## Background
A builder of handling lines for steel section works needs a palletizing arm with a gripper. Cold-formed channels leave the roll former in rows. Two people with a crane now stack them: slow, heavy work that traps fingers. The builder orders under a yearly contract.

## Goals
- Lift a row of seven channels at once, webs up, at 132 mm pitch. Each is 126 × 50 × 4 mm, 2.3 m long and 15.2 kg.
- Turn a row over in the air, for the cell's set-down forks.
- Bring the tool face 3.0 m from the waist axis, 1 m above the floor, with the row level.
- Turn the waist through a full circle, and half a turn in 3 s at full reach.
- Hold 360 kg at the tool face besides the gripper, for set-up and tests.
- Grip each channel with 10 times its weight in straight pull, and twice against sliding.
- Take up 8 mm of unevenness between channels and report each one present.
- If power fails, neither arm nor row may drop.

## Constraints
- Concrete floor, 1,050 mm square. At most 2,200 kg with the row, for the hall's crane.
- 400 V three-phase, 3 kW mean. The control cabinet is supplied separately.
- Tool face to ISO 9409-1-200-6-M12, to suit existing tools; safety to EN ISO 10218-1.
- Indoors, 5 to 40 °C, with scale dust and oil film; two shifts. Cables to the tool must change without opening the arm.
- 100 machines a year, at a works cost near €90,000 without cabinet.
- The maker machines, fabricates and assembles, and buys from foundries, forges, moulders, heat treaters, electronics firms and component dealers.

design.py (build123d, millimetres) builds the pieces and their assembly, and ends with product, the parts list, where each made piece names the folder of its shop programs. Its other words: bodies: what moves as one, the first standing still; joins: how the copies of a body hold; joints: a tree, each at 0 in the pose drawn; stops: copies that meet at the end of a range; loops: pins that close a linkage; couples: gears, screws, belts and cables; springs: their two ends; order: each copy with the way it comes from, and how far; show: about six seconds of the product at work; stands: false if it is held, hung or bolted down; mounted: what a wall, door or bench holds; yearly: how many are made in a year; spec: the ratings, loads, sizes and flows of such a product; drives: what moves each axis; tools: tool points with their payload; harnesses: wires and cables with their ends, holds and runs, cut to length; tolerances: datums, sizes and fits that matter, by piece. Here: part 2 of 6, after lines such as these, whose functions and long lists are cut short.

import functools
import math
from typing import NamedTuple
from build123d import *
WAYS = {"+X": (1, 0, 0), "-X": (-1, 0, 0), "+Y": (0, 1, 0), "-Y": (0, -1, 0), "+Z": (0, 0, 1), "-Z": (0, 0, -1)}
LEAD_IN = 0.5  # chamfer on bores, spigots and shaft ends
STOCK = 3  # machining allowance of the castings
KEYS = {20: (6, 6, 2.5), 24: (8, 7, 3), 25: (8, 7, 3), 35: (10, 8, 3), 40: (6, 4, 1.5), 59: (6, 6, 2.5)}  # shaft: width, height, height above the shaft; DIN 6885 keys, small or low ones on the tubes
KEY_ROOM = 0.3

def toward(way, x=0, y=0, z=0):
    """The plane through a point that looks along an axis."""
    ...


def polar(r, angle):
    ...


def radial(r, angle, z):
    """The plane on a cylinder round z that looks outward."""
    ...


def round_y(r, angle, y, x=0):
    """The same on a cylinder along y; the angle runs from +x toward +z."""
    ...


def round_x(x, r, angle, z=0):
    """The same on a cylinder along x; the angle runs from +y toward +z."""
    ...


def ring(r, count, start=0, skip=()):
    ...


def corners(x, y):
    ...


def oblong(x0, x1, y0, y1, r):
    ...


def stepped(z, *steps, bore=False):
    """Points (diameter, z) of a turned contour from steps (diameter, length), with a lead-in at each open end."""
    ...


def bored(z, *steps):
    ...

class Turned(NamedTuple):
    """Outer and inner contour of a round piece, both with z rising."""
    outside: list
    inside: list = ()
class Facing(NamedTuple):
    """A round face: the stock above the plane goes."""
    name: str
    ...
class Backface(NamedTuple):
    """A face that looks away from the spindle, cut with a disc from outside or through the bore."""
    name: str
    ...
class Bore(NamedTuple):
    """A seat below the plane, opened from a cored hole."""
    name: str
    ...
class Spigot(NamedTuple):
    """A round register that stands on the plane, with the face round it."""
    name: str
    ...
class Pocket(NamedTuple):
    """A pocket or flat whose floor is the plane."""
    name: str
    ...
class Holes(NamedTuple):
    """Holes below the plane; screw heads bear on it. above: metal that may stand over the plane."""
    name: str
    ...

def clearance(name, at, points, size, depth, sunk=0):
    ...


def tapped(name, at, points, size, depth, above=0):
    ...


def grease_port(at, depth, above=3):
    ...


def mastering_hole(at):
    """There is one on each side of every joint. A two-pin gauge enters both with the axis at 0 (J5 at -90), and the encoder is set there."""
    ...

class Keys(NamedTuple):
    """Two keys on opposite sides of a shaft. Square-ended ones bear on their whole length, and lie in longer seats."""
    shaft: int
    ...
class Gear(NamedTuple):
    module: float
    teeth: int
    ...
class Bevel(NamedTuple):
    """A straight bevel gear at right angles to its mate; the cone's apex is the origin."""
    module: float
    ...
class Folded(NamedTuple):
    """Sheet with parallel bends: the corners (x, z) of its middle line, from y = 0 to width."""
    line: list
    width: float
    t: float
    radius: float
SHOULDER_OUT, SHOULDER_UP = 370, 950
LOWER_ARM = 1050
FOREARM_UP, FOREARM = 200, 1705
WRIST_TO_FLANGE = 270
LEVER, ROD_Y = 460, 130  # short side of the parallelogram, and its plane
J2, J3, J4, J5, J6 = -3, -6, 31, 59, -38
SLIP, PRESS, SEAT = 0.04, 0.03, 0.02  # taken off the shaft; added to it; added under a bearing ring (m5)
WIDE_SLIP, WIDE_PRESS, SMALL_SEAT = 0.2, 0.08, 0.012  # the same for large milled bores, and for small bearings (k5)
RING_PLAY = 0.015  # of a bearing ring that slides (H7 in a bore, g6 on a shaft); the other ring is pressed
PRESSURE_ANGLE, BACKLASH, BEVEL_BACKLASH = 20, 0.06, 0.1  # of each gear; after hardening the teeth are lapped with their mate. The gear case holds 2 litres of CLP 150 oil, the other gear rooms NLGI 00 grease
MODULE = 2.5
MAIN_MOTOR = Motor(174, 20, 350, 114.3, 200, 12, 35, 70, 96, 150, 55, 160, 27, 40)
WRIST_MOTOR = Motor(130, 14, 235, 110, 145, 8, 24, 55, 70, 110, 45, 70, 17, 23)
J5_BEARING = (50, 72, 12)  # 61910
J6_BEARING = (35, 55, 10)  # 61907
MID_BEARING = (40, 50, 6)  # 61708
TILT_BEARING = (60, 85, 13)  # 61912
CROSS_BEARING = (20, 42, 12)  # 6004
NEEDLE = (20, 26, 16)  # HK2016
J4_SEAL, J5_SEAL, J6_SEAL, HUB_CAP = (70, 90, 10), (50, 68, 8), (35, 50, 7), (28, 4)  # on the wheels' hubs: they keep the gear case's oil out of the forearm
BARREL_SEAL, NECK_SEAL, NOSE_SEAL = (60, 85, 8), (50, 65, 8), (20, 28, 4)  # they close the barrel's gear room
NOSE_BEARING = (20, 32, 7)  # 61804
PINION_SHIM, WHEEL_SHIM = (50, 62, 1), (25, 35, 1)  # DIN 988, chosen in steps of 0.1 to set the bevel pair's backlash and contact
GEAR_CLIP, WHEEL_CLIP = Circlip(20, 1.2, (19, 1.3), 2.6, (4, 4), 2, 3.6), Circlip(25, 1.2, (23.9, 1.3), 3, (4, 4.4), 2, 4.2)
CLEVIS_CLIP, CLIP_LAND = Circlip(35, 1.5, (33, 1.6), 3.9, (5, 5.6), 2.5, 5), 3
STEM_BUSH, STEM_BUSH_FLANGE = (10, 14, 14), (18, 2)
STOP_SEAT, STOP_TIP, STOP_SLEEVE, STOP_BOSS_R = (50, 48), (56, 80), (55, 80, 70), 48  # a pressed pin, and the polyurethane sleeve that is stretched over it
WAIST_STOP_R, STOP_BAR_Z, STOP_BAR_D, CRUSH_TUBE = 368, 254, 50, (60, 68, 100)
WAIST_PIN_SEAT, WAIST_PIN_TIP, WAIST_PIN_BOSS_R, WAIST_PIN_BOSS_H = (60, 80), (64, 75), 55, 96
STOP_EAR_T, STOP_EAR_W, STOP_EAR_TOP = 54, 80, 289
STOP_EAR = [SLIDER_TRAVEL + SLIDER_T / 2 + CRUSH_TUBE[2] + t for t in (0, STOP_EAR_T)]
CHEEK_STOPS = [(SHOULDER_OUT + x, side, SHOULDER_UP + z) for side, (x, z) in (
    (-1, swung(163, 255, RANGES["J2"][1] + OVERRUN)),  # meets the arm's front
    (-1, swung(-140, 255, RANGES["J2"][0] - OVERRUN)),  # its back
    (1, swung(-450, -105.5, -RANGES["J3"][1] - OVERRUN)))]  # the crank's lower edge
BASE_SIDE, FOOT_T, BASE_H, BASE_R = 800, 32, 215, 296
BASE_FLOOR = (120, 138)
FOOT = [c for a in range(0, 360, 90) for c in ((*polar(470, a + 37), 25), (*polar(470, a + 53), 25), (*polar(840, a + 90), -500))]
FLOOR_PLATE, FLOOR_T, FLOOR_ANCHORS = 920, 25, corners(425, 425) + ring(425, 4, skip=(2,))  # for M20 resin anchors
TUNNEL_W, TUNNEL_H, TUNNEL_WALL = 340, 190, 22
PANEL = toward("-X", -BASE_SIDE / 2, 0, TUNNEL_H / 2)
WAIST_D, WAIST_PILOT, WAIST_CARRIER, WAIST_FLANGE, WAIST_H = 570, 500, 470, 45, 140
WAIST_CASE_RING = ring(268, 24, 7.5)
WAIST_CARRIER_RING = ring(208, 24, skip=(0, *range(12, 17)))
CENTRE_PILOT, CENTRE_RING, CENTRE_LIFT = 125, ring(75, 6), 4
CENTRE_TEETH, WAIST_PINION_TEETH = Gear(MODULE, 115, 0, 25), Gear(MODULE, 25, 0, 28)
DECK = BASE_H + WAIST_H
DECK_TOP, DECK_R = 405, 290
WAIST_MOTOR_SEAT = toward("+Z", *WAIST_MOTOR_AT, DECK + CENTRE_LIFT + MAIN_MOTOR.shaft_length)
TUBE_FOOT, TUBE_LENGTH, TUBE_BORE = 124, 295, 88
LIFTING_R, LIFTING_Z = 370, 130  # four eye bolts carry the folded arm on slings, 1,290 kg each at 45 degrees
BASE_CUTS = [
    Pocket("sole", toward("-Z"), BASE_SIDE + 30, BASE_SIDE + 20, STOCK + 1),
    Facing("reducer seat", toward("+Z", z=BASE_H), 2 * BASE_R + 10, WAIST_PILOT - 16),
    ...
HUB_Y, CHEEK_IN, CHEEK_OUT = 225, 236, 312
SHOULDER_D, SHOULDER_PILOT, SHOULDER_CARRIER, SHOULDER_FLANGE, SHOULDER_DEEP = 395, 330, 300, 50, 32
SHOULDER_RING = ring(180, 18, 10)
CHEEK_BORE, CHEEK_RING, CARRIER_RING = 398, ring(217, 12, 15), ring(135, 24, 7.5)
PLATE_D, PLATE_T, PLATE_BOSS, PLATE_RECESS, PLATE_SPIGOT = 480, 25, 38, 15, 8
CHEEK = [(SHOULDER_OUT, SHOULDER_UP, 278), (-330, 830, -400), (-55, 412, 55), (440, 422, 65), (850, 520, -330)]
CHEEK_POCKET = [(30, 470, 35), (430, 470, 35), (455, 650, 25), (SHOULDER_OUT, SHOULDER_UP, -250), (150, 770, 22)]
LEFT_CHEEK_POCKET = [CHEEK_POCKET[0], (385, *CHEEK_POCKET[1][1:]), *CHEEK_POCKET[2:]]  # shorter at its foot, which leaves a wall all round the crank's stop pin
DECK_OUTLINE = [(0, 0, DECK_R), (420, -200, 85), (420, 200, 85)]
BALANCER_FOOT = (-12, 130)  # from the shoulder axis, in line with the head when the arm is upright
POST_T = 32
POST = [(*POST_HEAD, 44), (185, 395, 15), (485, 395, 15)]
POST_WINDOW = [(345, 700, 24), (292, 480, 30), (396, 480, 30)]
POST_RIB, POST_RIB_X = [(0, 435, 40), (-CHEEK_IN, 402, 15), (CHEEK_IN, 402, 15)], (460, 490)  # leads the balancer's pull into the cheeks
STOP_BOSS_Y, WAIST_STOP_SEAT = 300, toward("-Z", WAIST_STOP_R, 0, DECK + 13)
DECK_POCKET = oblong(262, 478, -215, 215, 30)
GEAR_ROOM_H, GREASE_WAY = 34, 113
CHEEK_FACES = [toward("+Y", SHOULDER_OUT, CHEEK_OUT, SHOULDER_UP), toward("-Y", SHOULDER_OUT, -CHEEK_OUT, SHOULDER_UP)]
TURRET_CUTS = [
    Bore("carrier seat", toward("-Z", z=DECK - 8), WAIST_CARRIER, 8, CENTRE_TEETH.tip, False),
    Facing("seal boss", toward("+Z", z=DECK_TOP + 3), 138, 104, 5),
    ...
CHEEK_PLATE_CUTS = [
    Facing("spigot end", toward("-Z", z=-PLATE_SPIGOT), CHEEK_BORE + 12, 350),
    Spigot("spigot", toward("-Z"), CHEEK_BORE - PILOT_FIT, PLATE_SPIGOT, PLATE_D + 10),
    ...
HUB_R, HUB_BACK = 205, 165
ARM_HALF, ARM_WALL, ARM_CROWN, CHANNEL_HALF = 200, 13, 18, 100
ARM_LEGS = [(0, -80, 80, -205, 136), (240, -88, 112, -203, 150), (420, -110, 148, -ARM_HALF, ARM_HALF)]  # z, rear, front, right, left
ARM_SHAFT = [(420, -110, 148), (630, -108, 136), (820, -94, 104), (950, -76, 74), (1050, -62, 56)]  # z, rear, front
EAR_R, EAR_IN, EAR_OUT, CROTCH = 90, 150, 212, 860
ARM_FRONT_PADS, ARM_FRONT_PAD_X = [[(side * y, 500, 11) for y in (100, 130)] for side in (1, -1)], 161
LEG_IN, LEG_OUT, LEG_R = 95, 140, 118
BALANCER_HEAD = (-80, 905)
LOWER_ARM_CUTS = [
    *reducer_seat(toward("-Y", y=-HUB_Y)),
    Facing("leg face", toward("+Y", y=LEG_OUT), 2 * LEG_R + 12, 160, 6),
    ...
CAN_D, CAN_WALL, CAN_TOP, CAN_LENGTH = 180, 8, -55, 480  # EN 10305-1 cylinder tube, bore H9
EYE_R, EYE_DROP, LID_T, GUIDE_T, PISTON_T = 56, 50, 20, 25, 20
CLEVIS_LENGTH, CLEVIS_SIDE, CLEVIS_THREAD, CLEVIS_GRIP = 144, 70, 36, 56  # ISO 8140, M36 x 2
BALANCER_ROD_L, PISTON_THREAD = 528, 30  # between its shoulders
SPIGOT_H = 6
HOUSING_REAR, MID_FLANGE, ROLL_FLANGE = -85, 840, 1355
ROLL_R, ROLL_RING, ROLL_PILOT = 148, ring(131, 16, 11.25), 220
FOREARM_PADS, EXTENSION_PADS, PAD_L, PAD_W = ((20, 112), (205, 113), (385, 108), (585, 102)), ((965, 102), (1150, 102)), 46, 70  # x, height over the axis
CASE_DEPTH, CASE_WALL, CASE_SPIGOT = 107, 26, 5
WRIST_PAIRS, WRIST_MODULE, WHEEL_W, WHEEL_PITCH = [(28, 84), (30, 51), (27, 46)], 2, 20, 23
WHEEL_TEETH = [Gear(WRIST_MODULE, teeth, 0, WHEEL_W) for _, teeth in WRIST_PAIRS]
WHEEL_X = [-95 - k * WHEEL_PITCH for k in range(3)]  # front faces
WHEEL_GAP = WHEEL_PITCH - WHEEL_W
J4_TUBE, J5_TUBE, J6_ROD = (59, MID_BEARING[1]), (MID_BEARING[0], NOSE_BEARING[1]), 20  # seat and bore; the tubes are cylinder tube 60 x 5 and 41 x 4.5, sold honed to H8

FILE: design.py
J5_WHEEL = Turned(stepped(-26, (J5_SEAL[0] - SLIP, 11), (J5_BEARING[0] + SMALL_SEAT, J5_BEARING[2]), (56, WHEEL_GAP), (WHEEL_TEETH[1].tip, WHEEL_W)),
                  bored(-26, (J5_TUBE[0], 25), (47, 3), (J6_SEAL[1], J6_SEAL[2] + 1), (J6_BEARING[1] + RING_PLAY, J6_BEARING[2])))
J6_WHEEL = Turned(stepped(-23, (J6_SEAL[0] - SLIP, 10), (J6_BEARING[0] + SMALL_SEAT, J6_BEARING[2]), (40, WHEEL_GAP), (WHEEL_TEETH[2].tip, WHEEL_W), (40, WHEEL_GAP), (J6_BEARING[0] + SMALL_SEAT, J6_BEARING[2])),
                  bored(-23, (J6_ROD + SLIP, 52), HUB_CAP))
PINION_TEETH, PINION_HUB = [Gear(WRIST_MODULE, teeth, -1, WHEEL_W + 2) for teeth, _ in WRIST_PAIRS], 44
PINION_ENDS = [x - HOUSING_REAR + CASE_DEPTH - 7 for x in WHEEL_X]
PINIONS = [Turned(stepped(-1, (teeth.tip, teeth.width), (PINION_HUB, end - WHEEL_W - 1)), bored(-1, (WRIST_MOTOR.shaft, end + 1))) for teeth, end in zip(PINION_TEETH, PINION_ENDS)]
PINION_SCREWS = [Holes("set screw", toward("-X", -PINION_HUB / 2, 0, end - 8), [(0, 0)], 6, 11, "tap through") for end in PINION_ENDS]
# At the reducers' start and stop torques no pair of keys sees more than 100 MPa, with three quarters of it bearing
J4_KEYS, J5_KEYS, J6_KEYS, GEAR_KEYS, WHEEL_KEYS = Keys(J4_TUBE[0], 20), Keys(J5_TUBE[0], 20), Keys(J6_ROD, 20), Keys(J6_ROD, 16, True), Keys(WHEEL_CLIP.shaft, 22, True)

# ---------------------------------------------------------------- wrist

ROLL_D, ROLL_BAND, ROLL_CARRIER, ROLL_H = 284, 88, 215, 95
NECK_END = ROLL_FLANGE + ROLL_H - FOREARM
NECK_FLANGE_R, NECK_FLANGE_T, NECK_RING = 125, 29, ring(95, 24, 7.5)
NECK_START, NECK_STEP, NECK_BLEND = -228, 26, 14  # the wall is 7 at least; at J5's start and stop torque the waist sees 90 MPa, and the blend into barrel and flange 120
NECK = [(84, 84, 83), (69, 59, 55), (60, 45.5, 39), (56, 43.5, 34), (53, 46, 34), (51, 49, 34), (50, 50, 34), (50, 50, 34), (50, 50, 34)]  # half width, half height, corner; the waist clears the tool at either end of J5
NECK_CORE, NECK_SHOULDER, PINION_WAY, STACK_PLAY = 64, -62, (68, -36), 0.15  # the pinion's head turns in a bore that runs out into the barrel
BARREL_R, BARREL_END, BARREL_ROOM, BARREL_FLANGE_R, BARREL_SEAT, BARREL_FACE = 70, -57, 56, 108, 48, 72
BARREL_RING = ring(90, 24, skip=range(10, 15))
BARREL_HOLES_ANGLE, BARREL_HOLES_Y, BARREL_PAD_R = 45, (-42, -26), 71  # for mastering, and for the grease outlet
NECK_PAD = (NECK_END + 11, NECK_FLANGE_R + 3, 40)  # x, distance from the axis toward -y, half width
NECK_CLAMP_ANGLE = -45
BEND_D, BEND_PILOT, BEND_CARRIER, BEND_BAND, BEND_TOP = 258, 216, 204, 33, 55
BEND_RING, WRIST_CAP_RING = ring(119, 18, skip=range(0, 18, 3)), ring(119, 6)
WRIST_CAP_H, WRIST_CAP_SEAT = 54, 21
CAP_BOSS = toward("+Z", 22, 84, WRIST_CAP_H - 2)  # under the sleeve's guide
TILT_HALF, TILT_IN, TILT_FACE, TILT_BOSS = 108, 80, 150, BARREL_END - 3
TILT_PLATE = [(0, 0, 132), (138, -90, 15), (138, 90, 15)]
TILT_CASE = [(-20, 0, 80), (136, -60, 17), (136, 60, 17)]
TILT_FRONT = [(-TILT_HALF - STOCK, 74), (-62, 109), (0, 114), (TILT_HALF, 104)]  # y, half height
TILT_PAD, TILT_BLENDS = (141, -80, -108), [(1, 124, 26, 70, 100), (-1, 117, 20, 41, 70)]  # between front wall and cheek: side, x, radius, from and to in z
CROSS_BOSS_R = 37
TURN_D, TURN_PILOT, TURN_CARRIER, TURN_BAND, TURN_H = 221, 160, 150, 78, 95
TURN_RING, FLANGE_RING = ring(101, 10, 18), ring(48, 12)
TOOL_D, TOOL_RING, TOOL_PILOT, TOOL_DOWEL = 224, ring(100, 6), 125, [polar(100, 90)]  # ISO 9409-1-200-6-M12
SPUR, IDLER_SHANK = Gear(MODULE, 22, 1, 16), 16
CROSS_X, GEAR_FLOOR, COLLAR_T = 2 * MODULE * SPUR.teeth, 85, 2  # the second cross shaft
COVER_T, COVER_EDGE, COVER_SCREWS = 8, 2, [(134, 58), (134, -58), (25, 66), (25, -66), (-76, 38), (-76, -38)]
COVER_OUTLINE = [(-20, 0, 79), (133, -60, 16), (133, 60, 16)]

WRIST_BODY_CUTS = [
    Facing("neck flange", toward("-X", NECK_END - 4), 2 * NECK_FLANGE_R + 6, NECK_CORE - 8, 7),
    Bore("carrier seat", toward("-X", NECK_END - 4), ROLL_CARRIER, 4, NECK_CORE - 2),
    Bore("pinion way", toward("-X", NECK_END), PINION_WAY[0], PINION_WAY[1] - NECK_END, NECK_CORE, False),
    Bore("pinion bearings", toward("-X", NECK_END), J5_BEARING[1] + RING_PLAY, NECK_SHOULDER - NECK_END + STACK_PLAY, PINION_WAY[0]),
    Backface("screw seats", toward("-X", NECK_END + NECK_FLANGE_T), 2 * NECK_FLANGE_R + 6, 172),
    NECK_SCREWS := clearance("neck screws", toward("-X", NECK_END), NECK_RING, 10, NECK_FLANGE_T),
    Facing("barrel flange", toward("+Y", y=BARREL_FACE + 4), 2 * BARREL_FLANGE_R + 6, 104, 7),
    Bore("carrier seat", toward("+Y", y=BARREL_FACE + 4), BEND_CARRIER, 4, 2 * BARREL_ROOM - 2),
    Facing("barrel end", toward("-Y", y=BARREL_END), 2 * BARREL_R + 6, 70, 6),
    Bore("support bearing", toward("-Y", y=BARREL_END), TILT_BEARING[1] - SMALL_SEAT, BARREL_SEAL[2] + TILT_BEARING[2], 76),
    BARREL_SCREWS := clearance("barrel screws", toward("-Y", y=BARREL_SEAT), BARREL_RING, 10, BARREL_FACE - BARREL_SEAT, sunk=8),
    BARREL_OUTLET := grease_port(round_y(BARREL_PAD_R, BARREL_HOLES_ANGLE, BARREL_HOLES_Y[1]), BARREL_PAD_R - BARREL_ROOM + 1, 0),
    mastering_hole(round_y(BARREL_PAD_R, BARREL_HOLES_ANGLE, BARREL_HOLES_Y[0])),
    mastering_hole(toward("-Y", NECK_PAD[0], -NECK_PAD[1])),
    WRIST_CLAMP := tapped("sleeve clamp", round_x(NECK_END + NECK_FLANGE_T / 2, NECK_FLANGE_R, NECK_CLAMP_ANGLE), [(0, 0)], 8, 14),
]
TILT_HOUSING_CUTS = [
    Pocket("reducer face", toward("+Y", 12, TILT_HALF), 304, 280, STOCK + 1),
    Bore("reducer pilot", toward("+Y", y=TILT_HALF), BEND_PILOT, TILT_HALF - TILT_IN + 1, BEND_PILOT - 8),
    tapped("reducer screws", toward("+Y", y=TILT_HALF), BEND_RING + WRIST_CAP_RING, 8, 19),
    TILT_HOLES := tapped("equipment holes", toward("+Y", 136, TILT_HALF), [(0, 66), (0, -66)], 6, 10),
    Pocket("cover face", toward("-Y", 28, -TILT_HALF), 276, 176, STOCK + 1),
    Pocket("gear pocket", toward("-Y", CROSS_X / 2, -GEAR_FLOOR), CROSS_X + 68, 68, TILT_HALF - GEAR_FLOOR, 33.5),
    *[cut for x, depth in ((0, GEAR_FLOOR + TILT_BOSS + 1), (CROSS_X, 70)) for at in [toward("-Y", x, -GEAR_FLOOR)] for cut in (
        Bore("cartridge collar", at, 66.4, COLLAR_T, 0, False),
        Bore("cartridge seat", at.offset(-COLLAR_T), TILT_BEARING[0], depth - COLLAR_T))],
    Holes("idler pin", toward("-Y", CROSS_X / 2, -GEAR_FLOOR), [(0, 0)], IDLER_SHANK, GEAR_FLOOR + TILT_BOSS, "ream"),
    tapped("cover screws", toward("-Y", y=-TILT_HALF), COVER_SCREWS, 6, 12),
    Pocket("front face", toward("+X", TILT_FACE), 240, 246, 9),
    Bore("reducer pilot", toward("+X", TILT_FACE), TURN_PILOT, 4),
    Bore("gear room", toward("+X", TILT_FACE - 4), 64, 25, 0, False),
    tapped("reducer screws", toward("+X", TILT_FACE), TURN_RING, 10, 15.5),
    MITRE_INLET := grease_port(round_y(CROSS_BOSS_R, -102, -25, CROSS_X), CROSS_BOSS_R - TILT_BEARING[0] / 2 + 1, 0),
    mastering_hole(round_y(BARREL_R + 1, BARREL_HOLES_ANGLE + 90, TILT_BOSS - 12)),
    mastering_hole(toward("-Z", *TILT_PAD)),
]
WRIST_CAP_CUTS = [
    Facing("joint face", toward("-Z"), BEND_D + 10, 200),
    Bore("pilot", toward("-Z"), BEND_PILOT, 6, BEND_PILOT - 10),
    WRIST_CAP_SCREWS := clearance("screw holes", toward("+Z", z=WRIST_CAP_SEAT), WRIST_CAP_RING, 8, WRIST_CAP_SEAT, sunk=26),
    *(CAP_GREASE := [grease_port(toward("+Z", x, 0, WRIST_CAP_H - 2), 7) for x in (0, -30)]),
    CAP_GUIDE := tapped("sleeve guide", CAP_BOSS, [(0, 0)], 8, 13),
]
SLEEVE_BRACKET_T, SLEEVE_END = 8, (208, -132)  # it holds the sleeve's end beside the J6 unit
SLEEVE_BRACKET = [(137, 66, 10), (0, 0, -BEND_D / 2 - 2), (137, -68, 11), (*SLEEVE_END, 12), (179, -57, -30)]
SLEEVE_BRACKET_HOLES = [
    clearance("screw holes", toward("+Z", TILT_HOLES.at.origin.X, 0, SLEEVE_BRACKET_T), TILT_HOLES.points, 6, SLEEVE_BRACKET_T),
    Holes("clamp", toward("+Z", z=SLEEVE_BRACKET_T), [SLEEVE_END], 8, SLEEVE_BRACKET_T, "tap through"),
]
COVER_CUTS = [clearance("screw holes", toward("+Z", z=3), COVER_SCREWS, 6, 3, sunk=COVER_T - 3), *(COVER_GREASE := [grease_port(toward("+Z", x, y, COVER_T), COVER_T, 0) for x, y in ((28, 24), (CROSS_X - 28, -24))])]
FLANGE_H = WRIST_TO_FLANGE - TILT_FACE - TURN_H
CARRIER_DOWEL, CARRIER_DOWEL_ANGLE, DOWEL_LAND = (8, 16), 75, 2.2  # a diamond pin clocks the flange on its reducer, and leaves the centring to the pilot
CARRIER_DOWEL_AT = [polar(33, CARRIER_DOWEL_ANGLE)]
TOOL_FLANGE = Turned(stepped(-4, (TOOL_D, FLANGE_H + 4)), bored(-4, (TURN_CARRIER, 4), (50, FLANGE_H - 6), (TOOL_PILOT, 6)))
TOOL_FLANGE_CUTS = [
    FLANGE_SCREWS := clearance("carrier screws", toward("+Z", z=8), FLANGE_RING, 10, 8, sunk=FLANGE_H - 14),
    Holes("tool screws", toward("+Z", z=FLANGE_H), TOOL_RING, 12, FLANGE_H + 4, "tap through"),
    Holes("dowel", toward("+Z", z=FLANGE_H), TOOL_DOWEL, 12, FLANGE_H + 4, "ream"),
    Holes("carrier dowel", toward("+Z", z=FLANGE_H - 6), CARRIER_DOWEL_AT, CARRIER_DOWEL[0], FLANGE_H - 6, "ream"),
    mastering_hole(radial(TOOL_D / 2, -90, FLANGE_H / 2)),
]

# Gearing inside the wrist
MITRE_TEETH, BEVEL_PINION_TEETH, BEVEL_WHEEL_TEETH = Bevel(3, 18, 18, 10), Bevel(3, 20, 34, 14), Bevel(3, 34, 20, 14)
MITRE_FACE, MITRE_BACK, BEVEL_FACE, BEVEL_BACK = MITRE_TEETH.rim()[0][1], 35, 33, 59
GEAR_BORE = J6_ROD - SEAT  # the gears of J6 are shrunk on, keyed, and held against a shoulder by a circlip
MITRE = Turned([*MITRE_TEETH.rim(), (42, 33), (26, 33), (26, MITRE_BACK)], bored(MITRE_FACE, (GEAR_BORE, MITRE_BACK - MITRE_FACE)))
MITRE_TIP, MITRE_GROOVE, MITRE_KEYS = 14, MITRE_FACE - GEAR_CLIP.groove[1], (MITRE_FACE + MITRE_BACK) / 2  # on its shaft, from the apex
PINION_FACE, PINION_TAIL, PINION_SOCKET = BEVEL_PINION_TEETH.rim()[0][1], 10, 40
SHIM_T = 3  # chosen in steps of 0.1 to set the first mitre pair's backlash
MITRE_SHIM = Turned([(25, 0), (25, SHIM_T)], [(J6_ROD + 0.2, 0), (J6_ROD + 0.2, SHIM_T)])
NOSE_SHOULDER = MITRE_BACK + SHIM_T + NOSE_BEARING[2]  # takes the mitre gear's thrust
NOSE_RECESS = (30, 2)  # room for the circlip behind the bearing
NOSE_FLOOR = NOSE_SHOULDER + NOSE_RECESS[1] + NOSE_SEAL[2]
PINION_SEAT, SLEEVE_L = J5_BEARING[0] + SMALL_SEAT, NECK_SHOULDER - NECK_END - 2 * J5_BEARING[2]
BEVEL_PINION = Turned(
    [*BEVEL_PINION_TEETH.rim()[:2], (54, 53), *stepped(-NECK_SHOULDER - PINION_SHIM[2], (54, 0), (PINION_SEAT, PINION_SHIM[2] + J5_BEARING[2]), (J5_BEARING[0] - 0.4, SLEEVE_L), (PINION_SEAT, J5_BEARING[2]), (NECK_SEAL[0] - SLIP, PINION_TAIL))[2:]],
    bored(PINION_FACE, (NOSE_BEARING[1] + SEAT, NOSE_SHOULDER - PINION_FACE), NOSE_RECESS, NOSE_SEAL[1:], (25, -NECK_END - NOSE_FLOOR - PINION_SOCKET), (J5_TUBE[0], PINION_SOCKET + PINION_TAIL)))
BEVEL_WHEEL = Turned([*BEVEL_WHEEL_TEETH.rim(), (90, 40), (42, 40), (42, BEVEL_BACK)], [(79, BEVEL_WHEEL_TEETH.rim()[0][1]), (68, BEVEL_FACE), *bored(BEVEL_FACE, (WHEEL_KEYS.shaft, BEVEL_BACK - BEVEL_FACE))])
WHEEL_KEYS_Z = BEVEL_FACE + WHEEL_KEYS.length / 2
NECK_SLEEVE = Turned(stepped(0, (J5_BEARING[1] - 0.3, SLEEVE_L)), bored(0, (65, SLEEVE_L)))
CARTRIDGE_L, CARTRIDGE_SEAT = GEAR_FLOOR - MITRE_BACK, (CROSS_BEARING[1] + RING_PLAY, CROSS_BEARING[2])
CARTRIDGE = Turned(stepped(MITRE_BACK, (TILT_BEARING[0] - RING_PLAY, -TILT_BOSS - MITRE_BACK), (TILT_BEARING[0] + PRESS, GEAR_FLOOR + TILT_BOSS - COLLAR_T), (66, COLLAR_T)),
                   bored(MITRE_BACK, CARTRIDGE_SEAT, (36, CARTRIDGE_L - 2 * CROSS_BEARING[2]), CARTRIDGE_SEAT))
SPUR_L = SPUR.start + SPUR.width
CROSS_SHAFT = Turned([*MITRE.outside, *stepped(MITRE_BACK, (0, 0), (J6_ROD + SMALL_SEAT, CARTRIDGE_L + SPUR_L), GEAR_CLIP.groove, (J6_ROD - SLIP, CLIP_LAND))[2:]])  # in one piece with its mitre gear
CROSS_KEYS = GEAR_FLOOR + SPUR_L / 2
SPUR_GEAR = Turned(stepped(0, (26, SPUR.start), (SPUR.tip, SPUR.width)), bored(0, (GEAR_BORE, SPUR_L)))
IDLER = Turned(stepped(0.2, (0, 0), (34, SPUR.start - 0.2), (SPUR.tip, SPUR.width))[2:], bored(0.2, (NEEDLE[1] - SEAT, SPUR_L - 0.2)))
IDLER_PIN = Turned(stepped(-24, (IDLER_SHANK + PRESS, 24), (NEEDLE[0] - 0.005, SPUR_L + 0.2), (34, 4)))  # h5 under the needles; the shoulder sets the idler's float


class Shaft(NamedTuple):
    """A drive shaft from x along the forearm."""
    x: float
    length: float
    d: float
    bore: float
    rear: list  # what is ground: steps (diameter, length) from the rear end on
    front: list  # and up to the front end
    keys: list  # each pair with its place
    grooves: list = ()  # where each circlip groove starts


J4_LENGTH, J5_LENGTH, J6_LENGTH = 1460, 1599, FOREARM - MITRE_TIP - WHEEL_X[2] + 26
J5_MIDDLE, J6_MIDDLES = 790, (560, 1180)  # the rear faces of the bearings that tie each shaft to the honed bore round it: so tied, the three whirl at 3,800 rpm, and the fastest turns 2,280
J4_SHAFT = Shaft(WHEEL_X[0] + 5, J4_LENGTH, J4_TUBE[0] + 1, J4_TUBE[1], [(J4_TUBE[0] + PRESS, 47)], [(J4_TUBE[0] - SLIP, 50)], [(J4_KEYS, 18), (J4_KEYS, J4_LENGTH - 22)])
J5_SHAFT = Shaft(WHEEL_X[1] + 2, J5_LENGTH, J5_TUBE[0] + 1, J5_TUBE[1], [(J5_TUBE[0] + PRESS, 26)],
                 [(MID_BEARING[0] + SMALL_SEAT, MID_BEARING[2]), (J5_TUBE[0] - SLIP, J5_LENGTH - J5_MIDDLE - MID_BEARING[2])], [(J5_KEYS, 12), (J5_KEYS, J5_LENGTH - 16)])
J6_APEX, J6_GROOVE_W = J6_LENGTH + MITRE_TIP, GEAR_CLIP.groove[1]
J6_SHAFT = Shaft(FOREARM - J6_APEX, J6_LENGTH, J6_ROD, 0, [], [], [(J6_KEYS, 16), (GEAR_KEYS, J6_APEX - MITRE_KEYS)],  # ground bar h6: its thin bearings are a push fit, each between two circlips
                 [*[z + side for z in J6_MIDDLES for side in (-J6_GROOVE_W, NOSE_BEARING[2])], J6_APEX - NOSE_SHOULDER - J6_GROOVE_W, J6_APEX - MITRE_FACE])

# ---------------------------------------------------------------- gripper: x out of the flange, y along the channels, the magnets toward -z

ADAPTER_D, ADAPTER_T = 240, 30
ADAPTER = Turned(stepped(-5, (TOOL_PILOT - SLIP, 5), (ADAPTER_D, ADAPTER_T)), bored(-5, (60, ADAPTER_T + 5)))
ADAPTER_CUTS = [
    ADAPTER_SCREWS := clearance("screw holes", toward("+Z", z=ADAPTER_T), TOOL_RING, 12, ADAPTER_T),
    Holes("dowel", toward("+Z", z=ADAPTER_T), TOOL_DOWEL, 12, ADAPTER_T, "ream"),
]
SPINE_Y, SPINE_T, SPINE_END, SPINE_LOW, SPINE_ROOT, SPINE_TIP, END_T = 76, 12, 905, -62, 58, 28, 12
CABLE_HOLES, CABLE_HOLE_D, CABLE_HOLE_Z = (215, 690), 55, -22
ROW_Y, STATIONS, STATION_PITCH, FIRST_STATION = 450, 7, 132, 79
STATION_X = [FIRST_STATION + k * STATION_PITCH for k in range(STATIONS)]
RAIL_X, RAIL_W, RAIL_T, RAIL_TOP = (30, 935), 64, 15, -50
FRAME_TUBE, FRAME_WALL, FRAME_R, POST_H, CROSS_H = 40, 3, 5, 63, 60
POST_X = (152, 526, 815)
MAGNET, MAGNET_WALL, MAGNET_ROOF = (54, 80, 52), 5, 18
# Switched off, the reversed AlNiCo takes up all the flux of the fixed magnets: 1,640 mm2 x 1.26 T and 172 x 9 mm2 x 1.3 T are 2.07 and 2.01 mWb
POLE, ALNICO_H, FIXED_H, POTTING, COIL_H = (30, 56, 18), 16, 9, 2, 23
STEMS, LEAD_AT, STEM_L, STEM_TRAVEL = [(15, 15), (-15, -15)], (17, -15), 50, 10
STEM_PLAY = 0.3  # two stems run side by side in holes from different jigs
STEM_THREAD, THREAD_RELIEF = 13, (6.2, 2.5)  # M8, DIN 76 relief
STEM_ROOM = STEM_L - RAIL_T - STEM_BUSH_FLANGE[1]
STEM_COLLAR = (12, STEM_ROOM - STEM_TRAVEL)  # meets the bush's flange at the end of the travel
STEM = Turned(stepped(-STEM_THREAD, (8, STEM_THREAD - THREAD_RELIEF[1]), THREAD_RELIEF, STEM_COLLAR, (STEM_BUSH[0] - STEM_PLAY, STEM_L - STEM_COLLAR[1]), THREAD_RELIEF, (8, STEM_THREAD - THREAD_RELIEF[1])))
STEM_SPRING, STEM_SPRING_FREE = (16.5, 2, 7), 39
MAGNET_TOP = RAIL_TOP - STEM_L
MAGNET_POCKET = (MAGNET[0] - 2 * MAGNET_WALL, MAGNET[1] - 2 * MAGNET_WALL)
MAGNET_CUTS = [
    Pocket("coil pocket", toward("-Z", z=-MAGNET_ROOF), *MAGNET_POCKET, MAGNET[2] - MAGNET_ROOF, 8.5),
    tapped("stem holes", toward("+Z"), STEMS, 8, MAGNET_ROOF)._replace(kind="tap through"),
    POLE_SCREW := clearance("pole screw", toward("+Z", z=-7), [(0, 0)], 6, MAGNET_ROOF - 7, sunk=7),
    Holes("lead hole", toward("+Z"), [LEAD_AT], 8, MAGNET_ROOF),
]
POLE_THREAD = tapped("screw hole", toward("+Z"), [(0, 0)], 6, 10)
RAIL_BUSHES = Holes("bush seats", toward("+Z", z=RAIL_T), [(x + a, b) for x in STATION_X for a, b in STEMS], STEM_BUSH[1], RAIL_T, "ream")
LEAD_SLEEVE, LEAD_NOTCH = 12, 12  # open, so that a magnet comes off with its lead
SENSOR_D, SENSOR_L, SENSOR_OUT, SENSOR_FACE = 30, 50, 36, MAGNET_TOP - MAGNET[2] + STEM_TRAVEL + 2  # M30 inductive switch
SENSOR_BRACKET = Folded([(1.5, 26), (1.5, -50), (60, -50)], 44, 3, 3)  # from the spine's lower edge
BRACKET_SCREWS, TIE_DROP = [(-12, 9), (12, 9)], -14
BOX_X, BOX_L, BOX_W, BOX_H, BOX_T, BOX_FLOOR = 430, 140, 112, 56.5, 1.5, -48
BOX_TRAY = Folded([(-BOX_L / 2, BOX_H - 2), (-BOX_L / 2, BOX_T / 2), (BOX_L / 2, BOX_T / 2), (BOX_L / 2, BOX_H - 2)], BOX_W - 2 * BOX_T - 4, BOX_T, BOX_T)
BOX_LID = Folded([(-(BOX_W - BOX_T) / 2, 0.5), (-(BOX_W - BOX_T) / 2, BOX_H + BOX_T / 2), ((BOX_W - BOX_T) / 2, BOX_H + BOX_T / 2), ((BOX_W - BOX_T) / 2, 0.5)], BOX_L + BOX_T, BOX_T, BOX_T)
BOX_SEAL = (8, 3)  # width, thickness
BOX_PILLARS, SHELF_W, SLEEVE_SHELF = corners(50, 45), 40, (140, 0, 40)
MAGNET_BOARD, MAGNET_BOARD_X, MAGNET_BOARD_HOLES = (50, 102), -8, corners(19, 46.5)
COIL_SOCKETS = [(16, 36), (16, -6)]  # pin 1
SOCKET_PEGS = [(x + 4.3, y - step) for x, y in COIL_SOCKETS for step in (2.2, 27.8)]
GLAND_Z, GLAND_Y, GLAND_D = 28, 25, 32  # M32 x 1.5
PULSE_SOCKET = (20, 24, 23, 20)  # M23 panel socket: thread, across flats, barrel, height
DISTRIBUTOR, DISTRIBUTOR_SCREWS = (127, 54, 18), [(54, 0), (-54, 0)]  # for the switches, on the box's lid
PORT_D, PORT_H, PORT_PITCH = 15, 4, 27  # M12 A, IEC 61076-2-101
PORTS = [((k - 1.5) * PORT_PITCH, side * 14) for k in range(4) for side in (1, -1)]
PLUG_RISE, PLUG_REACH, PLUG_ANGLE = 20, 32, 135  # the switches' angled plugs point outward and back
CHANNEL = (126, 50, 4, 2300)  # the goods: web, flange, wall, length
MAGNET_R, GLAND_BORE = 2, 19
CROSS_L, TOP_L = 2 * ROW_Y - FRAME_TUBE, POST_X[2] - POST_X[0] + FRAME_TUBE
DRIVER_HOLES = Holes("driver holes", toward("+X", FRAME_TUBE / 2, RAIL_TOP + CROSS_H / 2, CROSS_L / 2), [(0, y) for y, _ in TOOL_RING[::3]], 12, FRAME_TUBE)  # in line with two of the adapter's screws
SENSOR_SEAT = SPINE_LOW + SENSOR_BRACKET.line[1][1] - SENSOR_BRACKET.t / 2
SPINE_THREADS = Holes("bracket screws", toward("+Z", z=SPINE_T), [(x + a, SPINE_LOW + b) for x in STATION_X for a, b in BRACKET_SCREWS], 5, SPINE_T, "tap through")
SHELF_THREADS = [Holes("clamp", toward("+Z", z=SPINE_T), [(0, 0)], 8, SPINE_T, "tap through"), Holes("pillars", toward("+Z", z=SPINE_T), [(0, y) for _, y in BOX_PILLARS[1:3]], 5, SPINE_T, "tap through")]
BRACKET_HOLES = [
    clearance("screw holes", toward("+X", SENSOR_BRACKET.t, SENSOR_BRACKET.width / 2), BRACKET_SCREWS, 5, SENSOR_BRACKET.t),
    Holes("switch", toward("-Z", SENSOR_OUT, SENSOR_BRACKET.width / 2, SENSOR_SEAT - SPINE_LOW), [(0, 0)], SENSOR_D + 0.5, SENSOR_BRACKET.t),
    Holes("tie holes", toward("+X", SENSOR_BRACKET.t, SENSOR_BRACKET.width / 2, TIE_DROP), [(0, 6), (0, -6)], 5, SENSOR_BRACKET.t),
]
BOX_ENDS = [toward(way, side * (BOX_L + BOX_T) / 2, BOX_TRAY.width / 2, GLAND_Z) for way, side in (("+X", 1), ("-X", -1))]
TRAY_HOLES = [
    clearance("pillars", toward("+Z", 0, BOX_TRAY.width / 2, BOX_T), BOX_PILLARS, 5, BOX_T),
    clearance("standoffs", toward("+Z", MAGNET_BOARD_X, BOX_TRAY.width / 2, BOX_T), MAGNET_BOARD_HOLES, 3, BOX_T),
    GLAND_HOLES := Holes("glands", BOX_ENDS[0], [(GLAND_Y, 0), (-GLAND_Y, 0)], GLAND_D + 0.4, BOX_T),
    SOCKET_HOLE := Holes("socket", BOX_ENDS[1], [(0, 0)], PULSE_SOCKET[0] + 0.3, BOX_T),
    FRAME_EARTH := clearance("earth screw", toward("+Z", 0, BOX_TRAY.width / 2, BOX_T), [(BOX_PILLARS[0][0], 0)], 8, BOX_T),  # into the shelf
]
LID_HOLES = clearance("screw holes", toward("+Z", 0, BOX_LID.width / 2, BOX_H + BOX_T), [(y, x) for x, y in BOX_PILLARS], 5, BOX_T)
DISTRIBUTOR_HOLES = clearance("distributor screws", LID_HOLES.at, [(y, x) for x, y in DISTRIBUTOR_SCREWS], 4, BOX_T)

# ---------------------------------------------------------------- holes of the bought reducers, from the face that their case stands on

END_COVER = 4
SHOULDER_H = CHEEK_OUT + PLATE_RECESS - HUB_Y
WAIST_CASE_SCREWS = clearance("case screws", toward("+Z", z=WAIST_FLANGE), WAIST_CASE_RING, 16, WAIST_FLANGE)
SHOULDER_CASE_SCREWS = clearance("case screws", toward("+Z", z=SHOULDER_FLANGE), SHOULDER_RING, 16, SHOULDER_FLANGE)
BEND_CASE_SCREWS = clearance("case screws", toward("+Z", z=BEND_BAND - 9), BEND_RING, 8, BEND_BAND - 9, sunk=9)
TURN_CASE_SCREWS = clearance("case screws", toward("+Z", z=TURN_BAND - 11), TURN_RING, 10, TURN_BAND - 11, sunk=11)._replace(counterbore=17)
GALLERY_Z, GALLERY = 44, 6
ROLL_GREASE = [grease_port(radial(ROLL_D / 2 - 2, a, GALLERY_Z), 29, 2) for a in (-90, 90)]
TURN_OUTLET = grease_port(radial(TURN_D / 2 - 2, 180, GALLERY_Z), 35, 2)

UNIT_THREADS = {
    "Waist reducer carrier": [tapped("output", toward("+Z", z=WAIST_H), WAIST_CARRIER_RING, 16, 32)],
    "Waist reducer input": [Holes("centre gear", toward("+Z", z=WAIST_H + CENTRE_LIFT), CENTRE_RING, 8, 15.8, "tap through")],
    "Shoulder reducer carrier": [tapped("output", toward("+Z", z=SHOULDER_H), CARRIER_RING, 12, 21)],
    "Roll reducer case": [tapped("mounting", toward("-Z"), ROLL_RING, 10, 22), *ROLL_GREASE],
    "Roll reducer carrier": [tapped("output", toward("+Z", z=ROLL_H), NECK_RING, 10, 19)],
    "Bend reducer carrier": [tapped("output", toward("-Z", z=BARREL_FACE - TILT_HALF), BARREL_RING, 10, 18)],
    "Turn reducer case": [TURN_OUTLET],
    "Turn reducer carrier": [tapped("output", toward("+Z", z=TURN_H), FLANGE_RING, 10, 20)],
}

# ---------------------------------------------------------------- the links' frames in the product

TURRET = Pos(0, 0, FLOOR_T) * Rot(0, 0, 180)
SHOULDER = TURRET * Pos(SHOULDER_OUT, 0, SHOULDER_UP)
ARM = SHOULDER * Rot(0, J2, 0)
CRANK = SHOULDER * Rot(0, -J3, 0)
ROD = CRANK * Pos(-LEVER, ROD_Y, 0) * Rot(0, J2 + J3, 0)
FORE = ARM * Pos(0, 0, LOWER_ARM) * Rot(0, -J2 - J3, 0)
AXIS = FORE * Pos(0, 0, FOREARM_UP)
WRIST = AXIS * Pos(FOREARM, 0, 0) * Rot(J4, 0, 0)
TILT = WRIST * Rot(0, -J5, 0)
TOOL = TILT * Pos(WRIST_TO_FLANGE, 0, 0) * Rot(J6, 0, 0)
BALANCER_LINE = (Rot(0, J2, 0) * Pos(BALANCER_HEAD[0], 0, BALANCER_HEAD[1])).position - Vector(BALANCER_FOOT[0], 0, BALANCER_FOOT[1])
CLEVIS = SHOULDER * Pos(BALANCER_FOOT[0], 0, BALANCER_FOOT[1]) * Rot(0, math.degrees(math.atan2(BALANCER_LINE.X, BALANCER_LINE.Z)), 0)
BALANCER = CLEVIS * Pos(0, 0, BALANCER_LINE.length)
SPRING_SEAT = CAN_TOP - CAN_LENGTH + GUIDE_T
SPRING_FITTED = round(CLEVIS_LENGTH + BALANCER_ROD_L + 2 * SPIGOT_H - BALANCER_LINE.length - SPRING_SEAT, 2)

# ---------------------------------------------------------------- sketches and features that many pieces share

UP = (Align.CENTER, Align.CENTER, Align.MIN)
DOWN = (Align.CENTER, Align.CENTER, Align.MAX)


def corner_arc(before, corner, after, r):
    """Start, middle and end of the arc that rounds a corner."""
    p = Vector(*corner[:2])
    a, b = (Vector(*before[:2]) - p).normalized(), (Vector(*after[:2]) - p).normalized()
    half = math.radians(a.get_angle(b)) / 2
    return [p + a * (r / math.tan(half)), p + (a + b).normalized() * (r / math.sin(half) - r), p + b * (r / math.tan(half))]


def closed(runs):
    """The face inside corners and three-point arcs that straight lines join."""
    edges = []
    for run, following in zip(runs, runs[1:] + runs[:1]):
        if len(run) == 3:
            edges.append(Edge.make_three_point_arc(*run))
        if (run[-1] - following[0]).length > 1e-6:
            edges.append(Edge.make_line(run[-1], following[0]))
    return Face(Wire(edges))


def rounded(points):
    """A polygon from corners (x, y) or (x, y, radius)."""
    return closed([corner_arc(points[k - 1], p, points[(k + 1) % len(points)], p[2]) if p[2:] and p[2] else [Vector(*p[:2])] for k, p in enumerate(points)])


def belt(circles, inset=0):
    """The outline that runs anticlockwise round circles (x, y, radius); a negative radius is a hollow."""
    circles = [(Vector(x, y), r - inset) for x, y, r in circles]
    leaves = [math.atan2((b - a).Y, (b - a).X) - math.acos((ra - rb) / (b - a).length) for (a, ra), (b, rb) in zip(circles, circles[1:] + circles[:1])]
    runs = []
    for k, (centre, r) in enumerate(circles):
        sweep = (leaves[k] - leaves[k - 1]) % math.tau - (math.tau if r < 0 else 0)
        runs.append([centre + Vector(*polar(r, math.degrees(leaves[k - 1] + sweep * share))) for share in (0, 0.5, 1)])
    return closed(runs)


def level(axis, at):
    """The sketch plane across an axis: (y, z) for X, (x, z) for Y, (x, y) for Z."""
    return {"X": Plane.YZ.offset(at), "Y": Plane.XZ.offset(-at), "Z": Plane.XY.offset(at)}[axis]


def lofted(axis, sections, ruled=True):
    return Solid.make_loft([(level(axis, at) * outline).outer_wire() for at, outline in sections], ruled)


def prism(axis, outline, start, end):
    return Solid.extrude(level(axis, start) * outline, Vector(WAYS["+" + axis]) * (end - start))


def slab(axis, circles, levels, edges=(0, 0)):
    """A drafted plate: a belt outline at levels (place, inset), its first and last rim rounded."""
    body = lofted(axis, [(at, belt(circles, inset)) for at, inset in levels])
    for (at, _), r in zip((levels[0], levels[-1]), edges):
        if r:
            body = body.fillet(r, body.edges().filter_by_position(getattr(Axis, axis), at - 0.01, at + 0.01))
    return body


def revolved(at, points):
    """A body of revolution about the plane's normal, from corners (radius, height, rounding)."""
    return at * Solid.revolve(Plane.XZ * rounded(points), 360, Axis.Z)


def round_bar(at, d, start, end):
    return Solid.make_cylinder(d / 2, end - start, at.offset(start))


def half_section(piece):
    inside = piece.inside or [(0, piece.outside[0][1]), (0, piece.outside[-1][1])]
    return Plane.XZ * rounded([(d / 2, z) for d, z in [*piece.outside, *inside[::-1]]])


def sleeve(bore, outside, start, end):
    """The half section of a plain ring."""
    return Plane.XZ * rounded(oblong(bore / 2, outside / 2, start, end, 0))


def cutter(cut):
    """What a machined feature takes away."""
    match cut:
        case Facing():
            return [revolved(cut.at, oblong(cut.inner / 2, cut.d / 2, 0, cut.stock, 0))]
        case Backface():
            return [revolved(cut.at, oblong(0 if cut.through_bore else cut.inner / 2, cut.d / 2, -cut.stock, 0, 0))]
        case Bore():
            r, lead = cut.d / 2, LEAD_IN * cut.lead_in
            mouth = [(r, -lead), (r + lead, 0)] if lead else [(r, 0)]
            return [revolved(cut.at, [(0, -cut.depth), (r, -cut.depth), *mouth, (0, 0)])]
        case Spigot():
            r = cut.d / 2
            return [revolved(cut.at, [(r, 0), (cut.face_d / 2, 0), (cut.face_d / 2, cut.height), (r - LEAD_IN, cut.height), (r, cut.height - LEAD_IN)])]
        case Pocket():
            return [cut.at * prism("Z", rounded(oblong(-cut.length / 2, cut.length / 2, -cut.width / 2, cut.width / 2, cut.r)), 0, cut.depth)]
    r, top = cut.d / 2, (cut.counterbore or cut.d) / 2
    points = [(0, -cut.depth), (r, -cut.depth), *([(r, 0), (top, 0)] if cut.counterbore else []), (top, cut.above), (0, cut.above)]
    if cut.kind == "tap":
        core, floor = (cut.d - cut.pitch) / 2, -cut.depth - 2 * cut.pitch
        points[:1] = [(0, floor), (core, floor), (core, -cut.depth)]
    elif cut.kind == "ream blind":
        points[0] = (0, -cut.depth - 0.29 * cut.d)  # the drill's point
    return [revolved(Plane(place), points) for place in seats(cut)]


def machine(*cuts):
    """Cuts machined features into the part that is being built."""
    if cuts:
        add([tool for cut in cuts for tool in cutter(cut)], mode=Mode.SUBTRACT)


def seats(holes, lift=0):
    return [holes.at.location * Pos(x, y, lift) for x, y in holes.points]


def key_outline(shaft, length):
    width = KEYS[shaft][0]
    return belt([(0, (width - length) / 2, width / 2), (0, (length - width) / 2, width / 2)])


def key_top(shaft):
    return shaft / 2 + KEYS[shaft][2]


def shaft_key(shaft, z, length, square=False):
    """A key on the +x side of a shaft along z."""
    top, (width, height, _) = key_top(shaft), KEYS[shaft]
    return Pos(0, 0, z) * prism("X", rounded(centred(width, length, 0)) if square else key_outline(shaft, length), top - height, top)


def both_sides(shape):
    return [shape, Rot(0, 0, 180) * shape]


def keyway(shaft, start, end, double=False):
    width, top = KEYS[shaft][0] + SLIP, key_top(shaft) + KEY_ROOM
    return prism("Z", rounded(oblong(-top * double, top, -width / 2, width / 2, 0)), start, end)


def gap_angle(module, teeth, r, backlash):
    """Half the angle, in radians, of an involute tooth gap at a radius."""
    pressure, pitch_r = math.radians(PRESSURE_ANGLE), module * teeth / 2
    roll = math.acos(min(pitch_r * math.cos(pressure) / r, 1))
    return (math.pi * module / 2 + backlash) / (2 * pitch_r) + (math.tan(roll) - roll) - (math.tan(pressure) - pressure)


def tooth_gap(module, teeth, backlash):
    """One gap of a spur gear, centred on +x."""
    pitch_r = module * teeth / 2
    root, tip = pitch_r - 1.25 * module, pitch_r + 1.15 * module
    foot = max(root, pitch_r * math.cos(math.radians(PRESSURE_ANGLE)))

    def flank(side, *radii):
        return [Vector(*polar(r, side * math.degrees(gap_angle(module, teeth, r, backlash)))) for r in radii]

    return closed([flank(-1, root), flank(-1, foot, pitch_r, tip), flank(1, tip, pitch_r, foot), flank(1, root)])


def cut_teeth(gear):
    gap = Pos(0, 0, gear.start) * tooth_gap(gear.module, gear.teeth, BACKLASH)
    extrude(Sketch([Rot(0, 0, 360 * (k + 0.5) / gear.teeth) * gap for k in range(gear.teeth)]), gear.width, dir=(0, 0, 1), mode=Mode.SUBTRACT)


def bevel_gap(gear, share):
    """The section of the gap on +x, square to the pitch cone; share is 1 at the heel."""
    teeth = gear.teeth / math.cos(gear.cone)
    along, out = Vector(math.sin(gear.cone), 0, math.cos(gear.cone)), Vector(math.cos(gear.cone), 0, -math.sin(gear.cone))
    plane = Plane((along * gear.heel - out * (gear.module * teeth / 2)) * share, x_dir=out, z_dir=along)
    return plane * tooth_gap(gear.module * share, teeth, BEVEL_BACKLASH * share)


def cut_bevel_teeth(gear):
    gap = Solid.make_loft([bevel_gap(gear, share).outer_wire() for share in (gear.toe - 0.2, 1.12)], True)
    add([Rot(0, 0, 360 * (k + 0.5) / gear.teeth) * gap for k in range(gear.teeth)], mode=Mode.SUBTRACT)


def sheet_side(sheet, offset):
    """Corners (x, z, radius) of the line that lies offset to the left of a folded sheet's middle."""
    line = [Vector(*p) for p in sheet.line]
    ways = [(b - a).normalized() for a, b in zip(line, line[1:])]
    side = []
    for p, a, b in zip(line, ways[:1] + ways, ways + ways[-1:]):
        corner = p + Vector(-(a + b).Y, (a + b).X) * (offset / (1 + a.dot(b)))
        turn = a.cross(b).Z
        side.append((corner.X, corner.Y, sheet.radius + sheet.t / 2 - math.copysign(1, turn) * offset if abs(turn) > 1e-6 else 0))
    return side


def fold(sheet):
    extrude(Plane.XZ * rounded(sheet_side(sheet, sheet.t / 2) + sheet_side(sheet, -sheet.t / 2)[::-1]), sheet.width, dir=(0, 1, 0))


def pad(x, top, half):
    """An equipment pad on top of the forearm as cast, drafted from the middle."""
    outline = [(x + side * (PAD_L / 2 - 5 - abs(k)), side * k * (half - 6), 6) for side in (1, -1) for k in (-1, 0, 1)]
    roof = rounded([(-2 * half, top - 40), (2 * half, top - 40), (2 * half, top + STOCK - 1.5), (0, top + STOCK), (-2 * half, top + STOCK - 1.5)])
    return slab("Z", outline, [(top - 29, -10), (top + STOCK + 1, 1)]) & prism("X", roof, x - PAD_L, x + PAD_L)


# ---------------------------------------------------------------- castings: the body as cast, the rooms that cores leave, and the machined piece


@functools.cache
def base_body():
    with BuildPart() as body:
        add(slab("Z", FOOT, [(-STOCK, 0), (FOOT_T, 1.5)], (0, 5)))
        add(revolved(Plane.XY, [(0, 10), (BASE_R + 34, 10), (BASE_R + 34, FOOT_T - 1), (BASE_R + 8, FOOT_T + 1, 18), (BASE_R, BASE_H + STOCK, 4), (0, BASE_H + STOCK)]))
        rib = lofted("Z", [(20, rounded(oblong(270, 455, -14, 14, 10))), (45, rounded(oblong(270, 452, -13, 13, 10))), (LIFTING_Z - 8, rounded(oblong(270, 340, -11.5, 11.5, 9))), (190, rounded(oblong(270, 303, -10, 10, 8)))])
        add([Rot(0, 0, a) * rib for a in range(45, 360, 90)])
        rear = -BASE_SIDE / 2 - 2 * STOCK - 1
        add(slab("Z", [(x, y, 12) for x, y, _ in oblong(rear + 12, -200, 10 - TUNNEL_W / 2, TUNNEL_W / 2 - 10, 0)], [(-STOCK, 0), (TUNNEL_H, 4)], (0, 5)))
        add([revolved(toward("+Z", x, y), [(0, 20), (40, 20), (40, FOOT_T - 1), (33, FOOT_T + 1, 5), (30, LIFTING_Z + STOCK), (0, LIFTING_Z + STOCK)]) for x, y in LIFTING_EYES.points])
        inner, outer = STOP_EAR
        rows = [(-STOCK, TUNNEL_W / 2 - 12, 4), (TUNNEL_H - 2, TUNNEL_W / 2 - 12, 0.5), (TUNNEL_H + 8, inner - 12, 0.3), (TUNNEL_H + 24, inner, 0), (STOP_EAR_TOP, inner + 1.5, -1.5)]  # z, inner face, draft
        ear = lofted("Z", [(z, rounded(oblong(-WAIST_STOP_R - STOP_EAR_W / 2 - more, -WAIST_STOP_R + STOP_EAR_W / 2 + more, y, outer + more, 5))) for z, y, more in rows])
        add([ear, ear.mirror(Plane.XZ)])
        add(prism("X", rounded(centred(TUNNEL_W + 20, 3 * TUNNEL_H, 0)), rear - 5, PANEL.origin.X), mode=Mode.SUBTRACT)
        pocket = WAIST_PILOT / 2 - STOCK
        add(revolved(Plane.XY, [(0, 155), (68, 155, 3), (72, BASE_FLOOR[1], 6), (pocket - 3, BASE_FLOOR[1], 12), (pocket, BASE_H + 9), (0, BASE_H + 9)]), mode=Mode.SUBTRACT)
    return body.part


@functools.cache
def base_rooms():
    with BuildPart() as rooms:
        add(revolved(Plane.XY, [(0, -20), (BASE_R - 10, -20), (BASE_R - 14, BASE_FLOOR[0], 25), (TUBE_BORE / 2, BASE_FLOOR[0], 3), (TUBE_BORE / 2, 170), (0, 170)]))
        half = TUNNEL_W / 2 - TUNNEL_WALL
        add(prism("X", rounded(oblong(-half, half, TUNNEL_WALL, TUNNEL_H - TUNNEL_WALL, 14)), -BASE_SIDE / 2 - 20, -BASE_R - 4))
        add(prism("X", rounded(oblong(6 - half, half - 6, TUNNEL_WALL + 2, BASE_FLOOR[0] - 2, 14)), -BASE_R - 10, -200))
        add(revolved(BASE_CLAMP.at, [(0, 0), (14, 0), (20, -12), (0, -12)]), mode=Mode.SUBTRACT)
    return rooms.part


def make_base():
    with BuildPart() as base:
        add(base_body())
        add(base_rooms(), mode=Mode.SUBTRACT)
        machine(BASE_CUTS[0])
        machine(*BASE_CUTS[1:])
    return base.part


def waist_stop_boss():
    return revolved(WAIST_STOP_SEAT, [(0, 0), (WAIST_PIN_BOSS_R, 0, 3), (WAIST_PIN_BOSS_R, -WAIST_PIN_BOSS_H, 8), (0, -WAIST_PIN_BOSS_H)])


@functools.cache
def turret_body():
    with BuildPart() as body:
        add(prism("Z", belt(DECK_OUTLINE[:1] + [DECK_OUTLINE[1], (430, 0, 85), DECK_OUTLINE[2]]), DECK - 10, DECK_TOP + 5))
        add(prism("X", rounded([(0, DECK - 8), (320, DECK - 2), (320, DECK_TOP - 6), (0, DECK_TOP), (-320, DECK_TOP - 6), (-320, DECK - 2)]), -400, 600), mode=Mode.INTERSECT)
        cheek = slab("Y", CHEEK, [(CHEEK_IN, 0), (266, 1.5), (CHEEK_OUT + STOCK, 38)], (6, 0))
        add([cheek, cheek.mirror(Plane.XZ)])
        add(slab("Y", POST, [(-POST_T / 2, 0), (POST_T / 2, 0)], (6, 6)) - prism("Y", belt(POST_WINDOW), -POST_T, POST_T))
        add(slab("X", POST_RIB, [(x, 0) for x in POST_RIB_X], (5, 5)))
        add(waist_stop_boss())
        for x, y, z in (holes.at.origin for holes in CHEEK_CLAMPS):
            add(slab("Y", oblong(x - 16, x - 4, z - 9, z + 9, 4), [(y - 12, 0), (y + 12, 0)], (3, 3)))
        for x, side, z in CHEEK_STOPS:
            root = Vector(x, z) + Vector(SHOULDER_OUT - x, SHOULDER_UP - z).normalized() * 70
            add(slab("Y", [(x, z, STOP_BOSS_R), (root.X, root.Y, STOP_BOSS_R + 8)], [(side * CHEEK_IN, 0), (side * STOP_BOSS_Y, 2)], (0, 5)))
        x, y, z = WAIST_MOTOR_SEAT.origin
        add(slab("Z", [(x + a, y + b, 18) for a, b in MAIN_MOTOR.holes], [(DECK_TOP - 10, -2), (z + STOCK, 0)]))
        add(round_bar(Plane.XY, 134, DECK_TOP - 10, DECK_TOP + 3 + STOCK))
    return body.part


@functools.cache
def turret_rooms():
    with BuildPart() as rooms:
        r = CENTRE_TEETH.tip / 2 + 5
        add(revolved(toward("+Z", z=DECK), [(0, -25), (r, -25), (r, GEAR_ROOM_H, 4), (54, GEAR_ROOM_H), (54, 57), (70, 57), (70, 90), (0, 90)]))
        add(round_bar(WAIST_MOTOR_SEAT, 104, -99, 15))
        add(prism("Z", rounded(DECK_POCKET), DECK - 25, DECK_TOP - 28) - waist_stop_boss())
        add(round_bar(WAIST_STOP_SEAT, WAIST_PIN_SEAT[0] - 2 * STOCK, -WAIST_PIN_BOSS_H - 5, 5))
        for at, side, pocket in zip(CHEEK_FACES, (1, -1), (LEFT_CHEEK_POCKET, CHEEK_POCKET)):
            r = CHEEK_BORE / 2 - STOCK
            add(revolved(at, [(0, 15), (r, 15), (r, -42), (r + 30, -52, 6), (r + 32, -85), (0, -85)]))
            add(slab("Y", pocket, [(side * (CHEEK_IN - 9), 0), (side * (CHEEK_OUT - 15), 3)], (0, 12)))
    return rooms.part


def make_turret():
    with BuildPart() as turret:
        add(turret_body())
        add(turret_rooms(), mode=Mode.SUBTRACT)
        machine(*TURRET_CUTS)
    return turret.part


def cheek_plate_body():
    r, spigot, seat, top = PLATE_D / 2, CHEEK_BORE / 2 + STOCK, SHOULDER_CARRIER / 2 - STOCK, PLATE_BOSS + STOCK
    low = -PLATE_SPIGOT - STOCK
    return revolved(Plane.XY, [(36, top), (35, PLATE_RECESS + 1), (48, PLATE_RECESS + 1), (52, PLATE_RECESS - STOCK), (seat - 1, PLATE_RECESS - STOCK), (seat, 0), (180, 0, 3), (183, low), (spigot - 1, low), (spigot, -STOCK), (r - 0.5, -STOCK),
                               (r, PLATE_RECESS - STOCK), (r - 0.5, PLATE_T, 5), (176, PLATE_T, 10), (154, top)])


def make_cheek_plate():
    with BuildPart() as plate:
        add(cheek_plate_body())
        machine(*CHEEK_PLATE_CUTS)
    return plate.part


def arm_section(rear, front, right=-ARM_HALF, left=ARM_HALF):
    """Flat sides, a crowned front and a bevelled back."""
    return rounded([(front + ARM_CROWN, 0, 500), (front + 3, left, 24), (rear, left, 14), (rear - 9, left - 34, 40), (rear - 13, 0, 300), (rear - 9, right + 34, 40), (rear, right, 14), (front + 3, right, 24)])


def reducer_hub(at):
    """The dished hub that a shoulder reducer's case is screwed to."""
    r = SHOULDER_PILOT / 2 - STOCK
    back = HUB_BACK - HUB_Y
    return revolved(at, [(0, back), (HUB_R + 2, back), (HUB_R, STOCK, 2), (0, STOCK)]), revolved(at, [(0, -SHOULDER_DEEP - 6), (r - 2, -SHOULDER_DEEP - 6, 5), (r, 9), (0, 9)])


@functools.cache
def lower_arm_body():
    hub, dish = reducer_hub(toward("-Y", y=-HUB_Y))
    with BuildPart() as body:
        add(lofted("Z", [(z, arm_section(*row)) for z, *row in ARM_LEGS]))
        add(lofted("Z", [(z, arm_section(*row)) for z, *row in ARM_SHAFT], ruled=False))
        out = EAR_OUT + STOCK
        add(revolved(toward("+Y", z=LOWER_ARM), [(0, -out), (EAR_R - 1, -out, 4), (EAR_R + 4, 0), (EAR_R - 1, out, 4), (0, out)]))
        add(revolved(toward("+Y"), [(0, LEG_IN - 10), (LEG_R + 2, LEG_IN - 10), (LEG_R, LEG_OUT + STOCK, 3), (0, LEG_OUT + STOCK)]))
        add(hub)
        add([revolved(Plane(at), [(0, 0), (11, 0, 2), (16, -10), (0, -10)]) for at in seats(ARM_PADS)])
        add([slab("X", outline, [(ARM_FRONT_PAD_X - 12, -10), (ARM_FRONT_PAD_X, 0)], (0, 3)) for outline in ARM_FRONT_PADS])
        add(dish, mode=Mode.SUBTRACT)
    return body.part
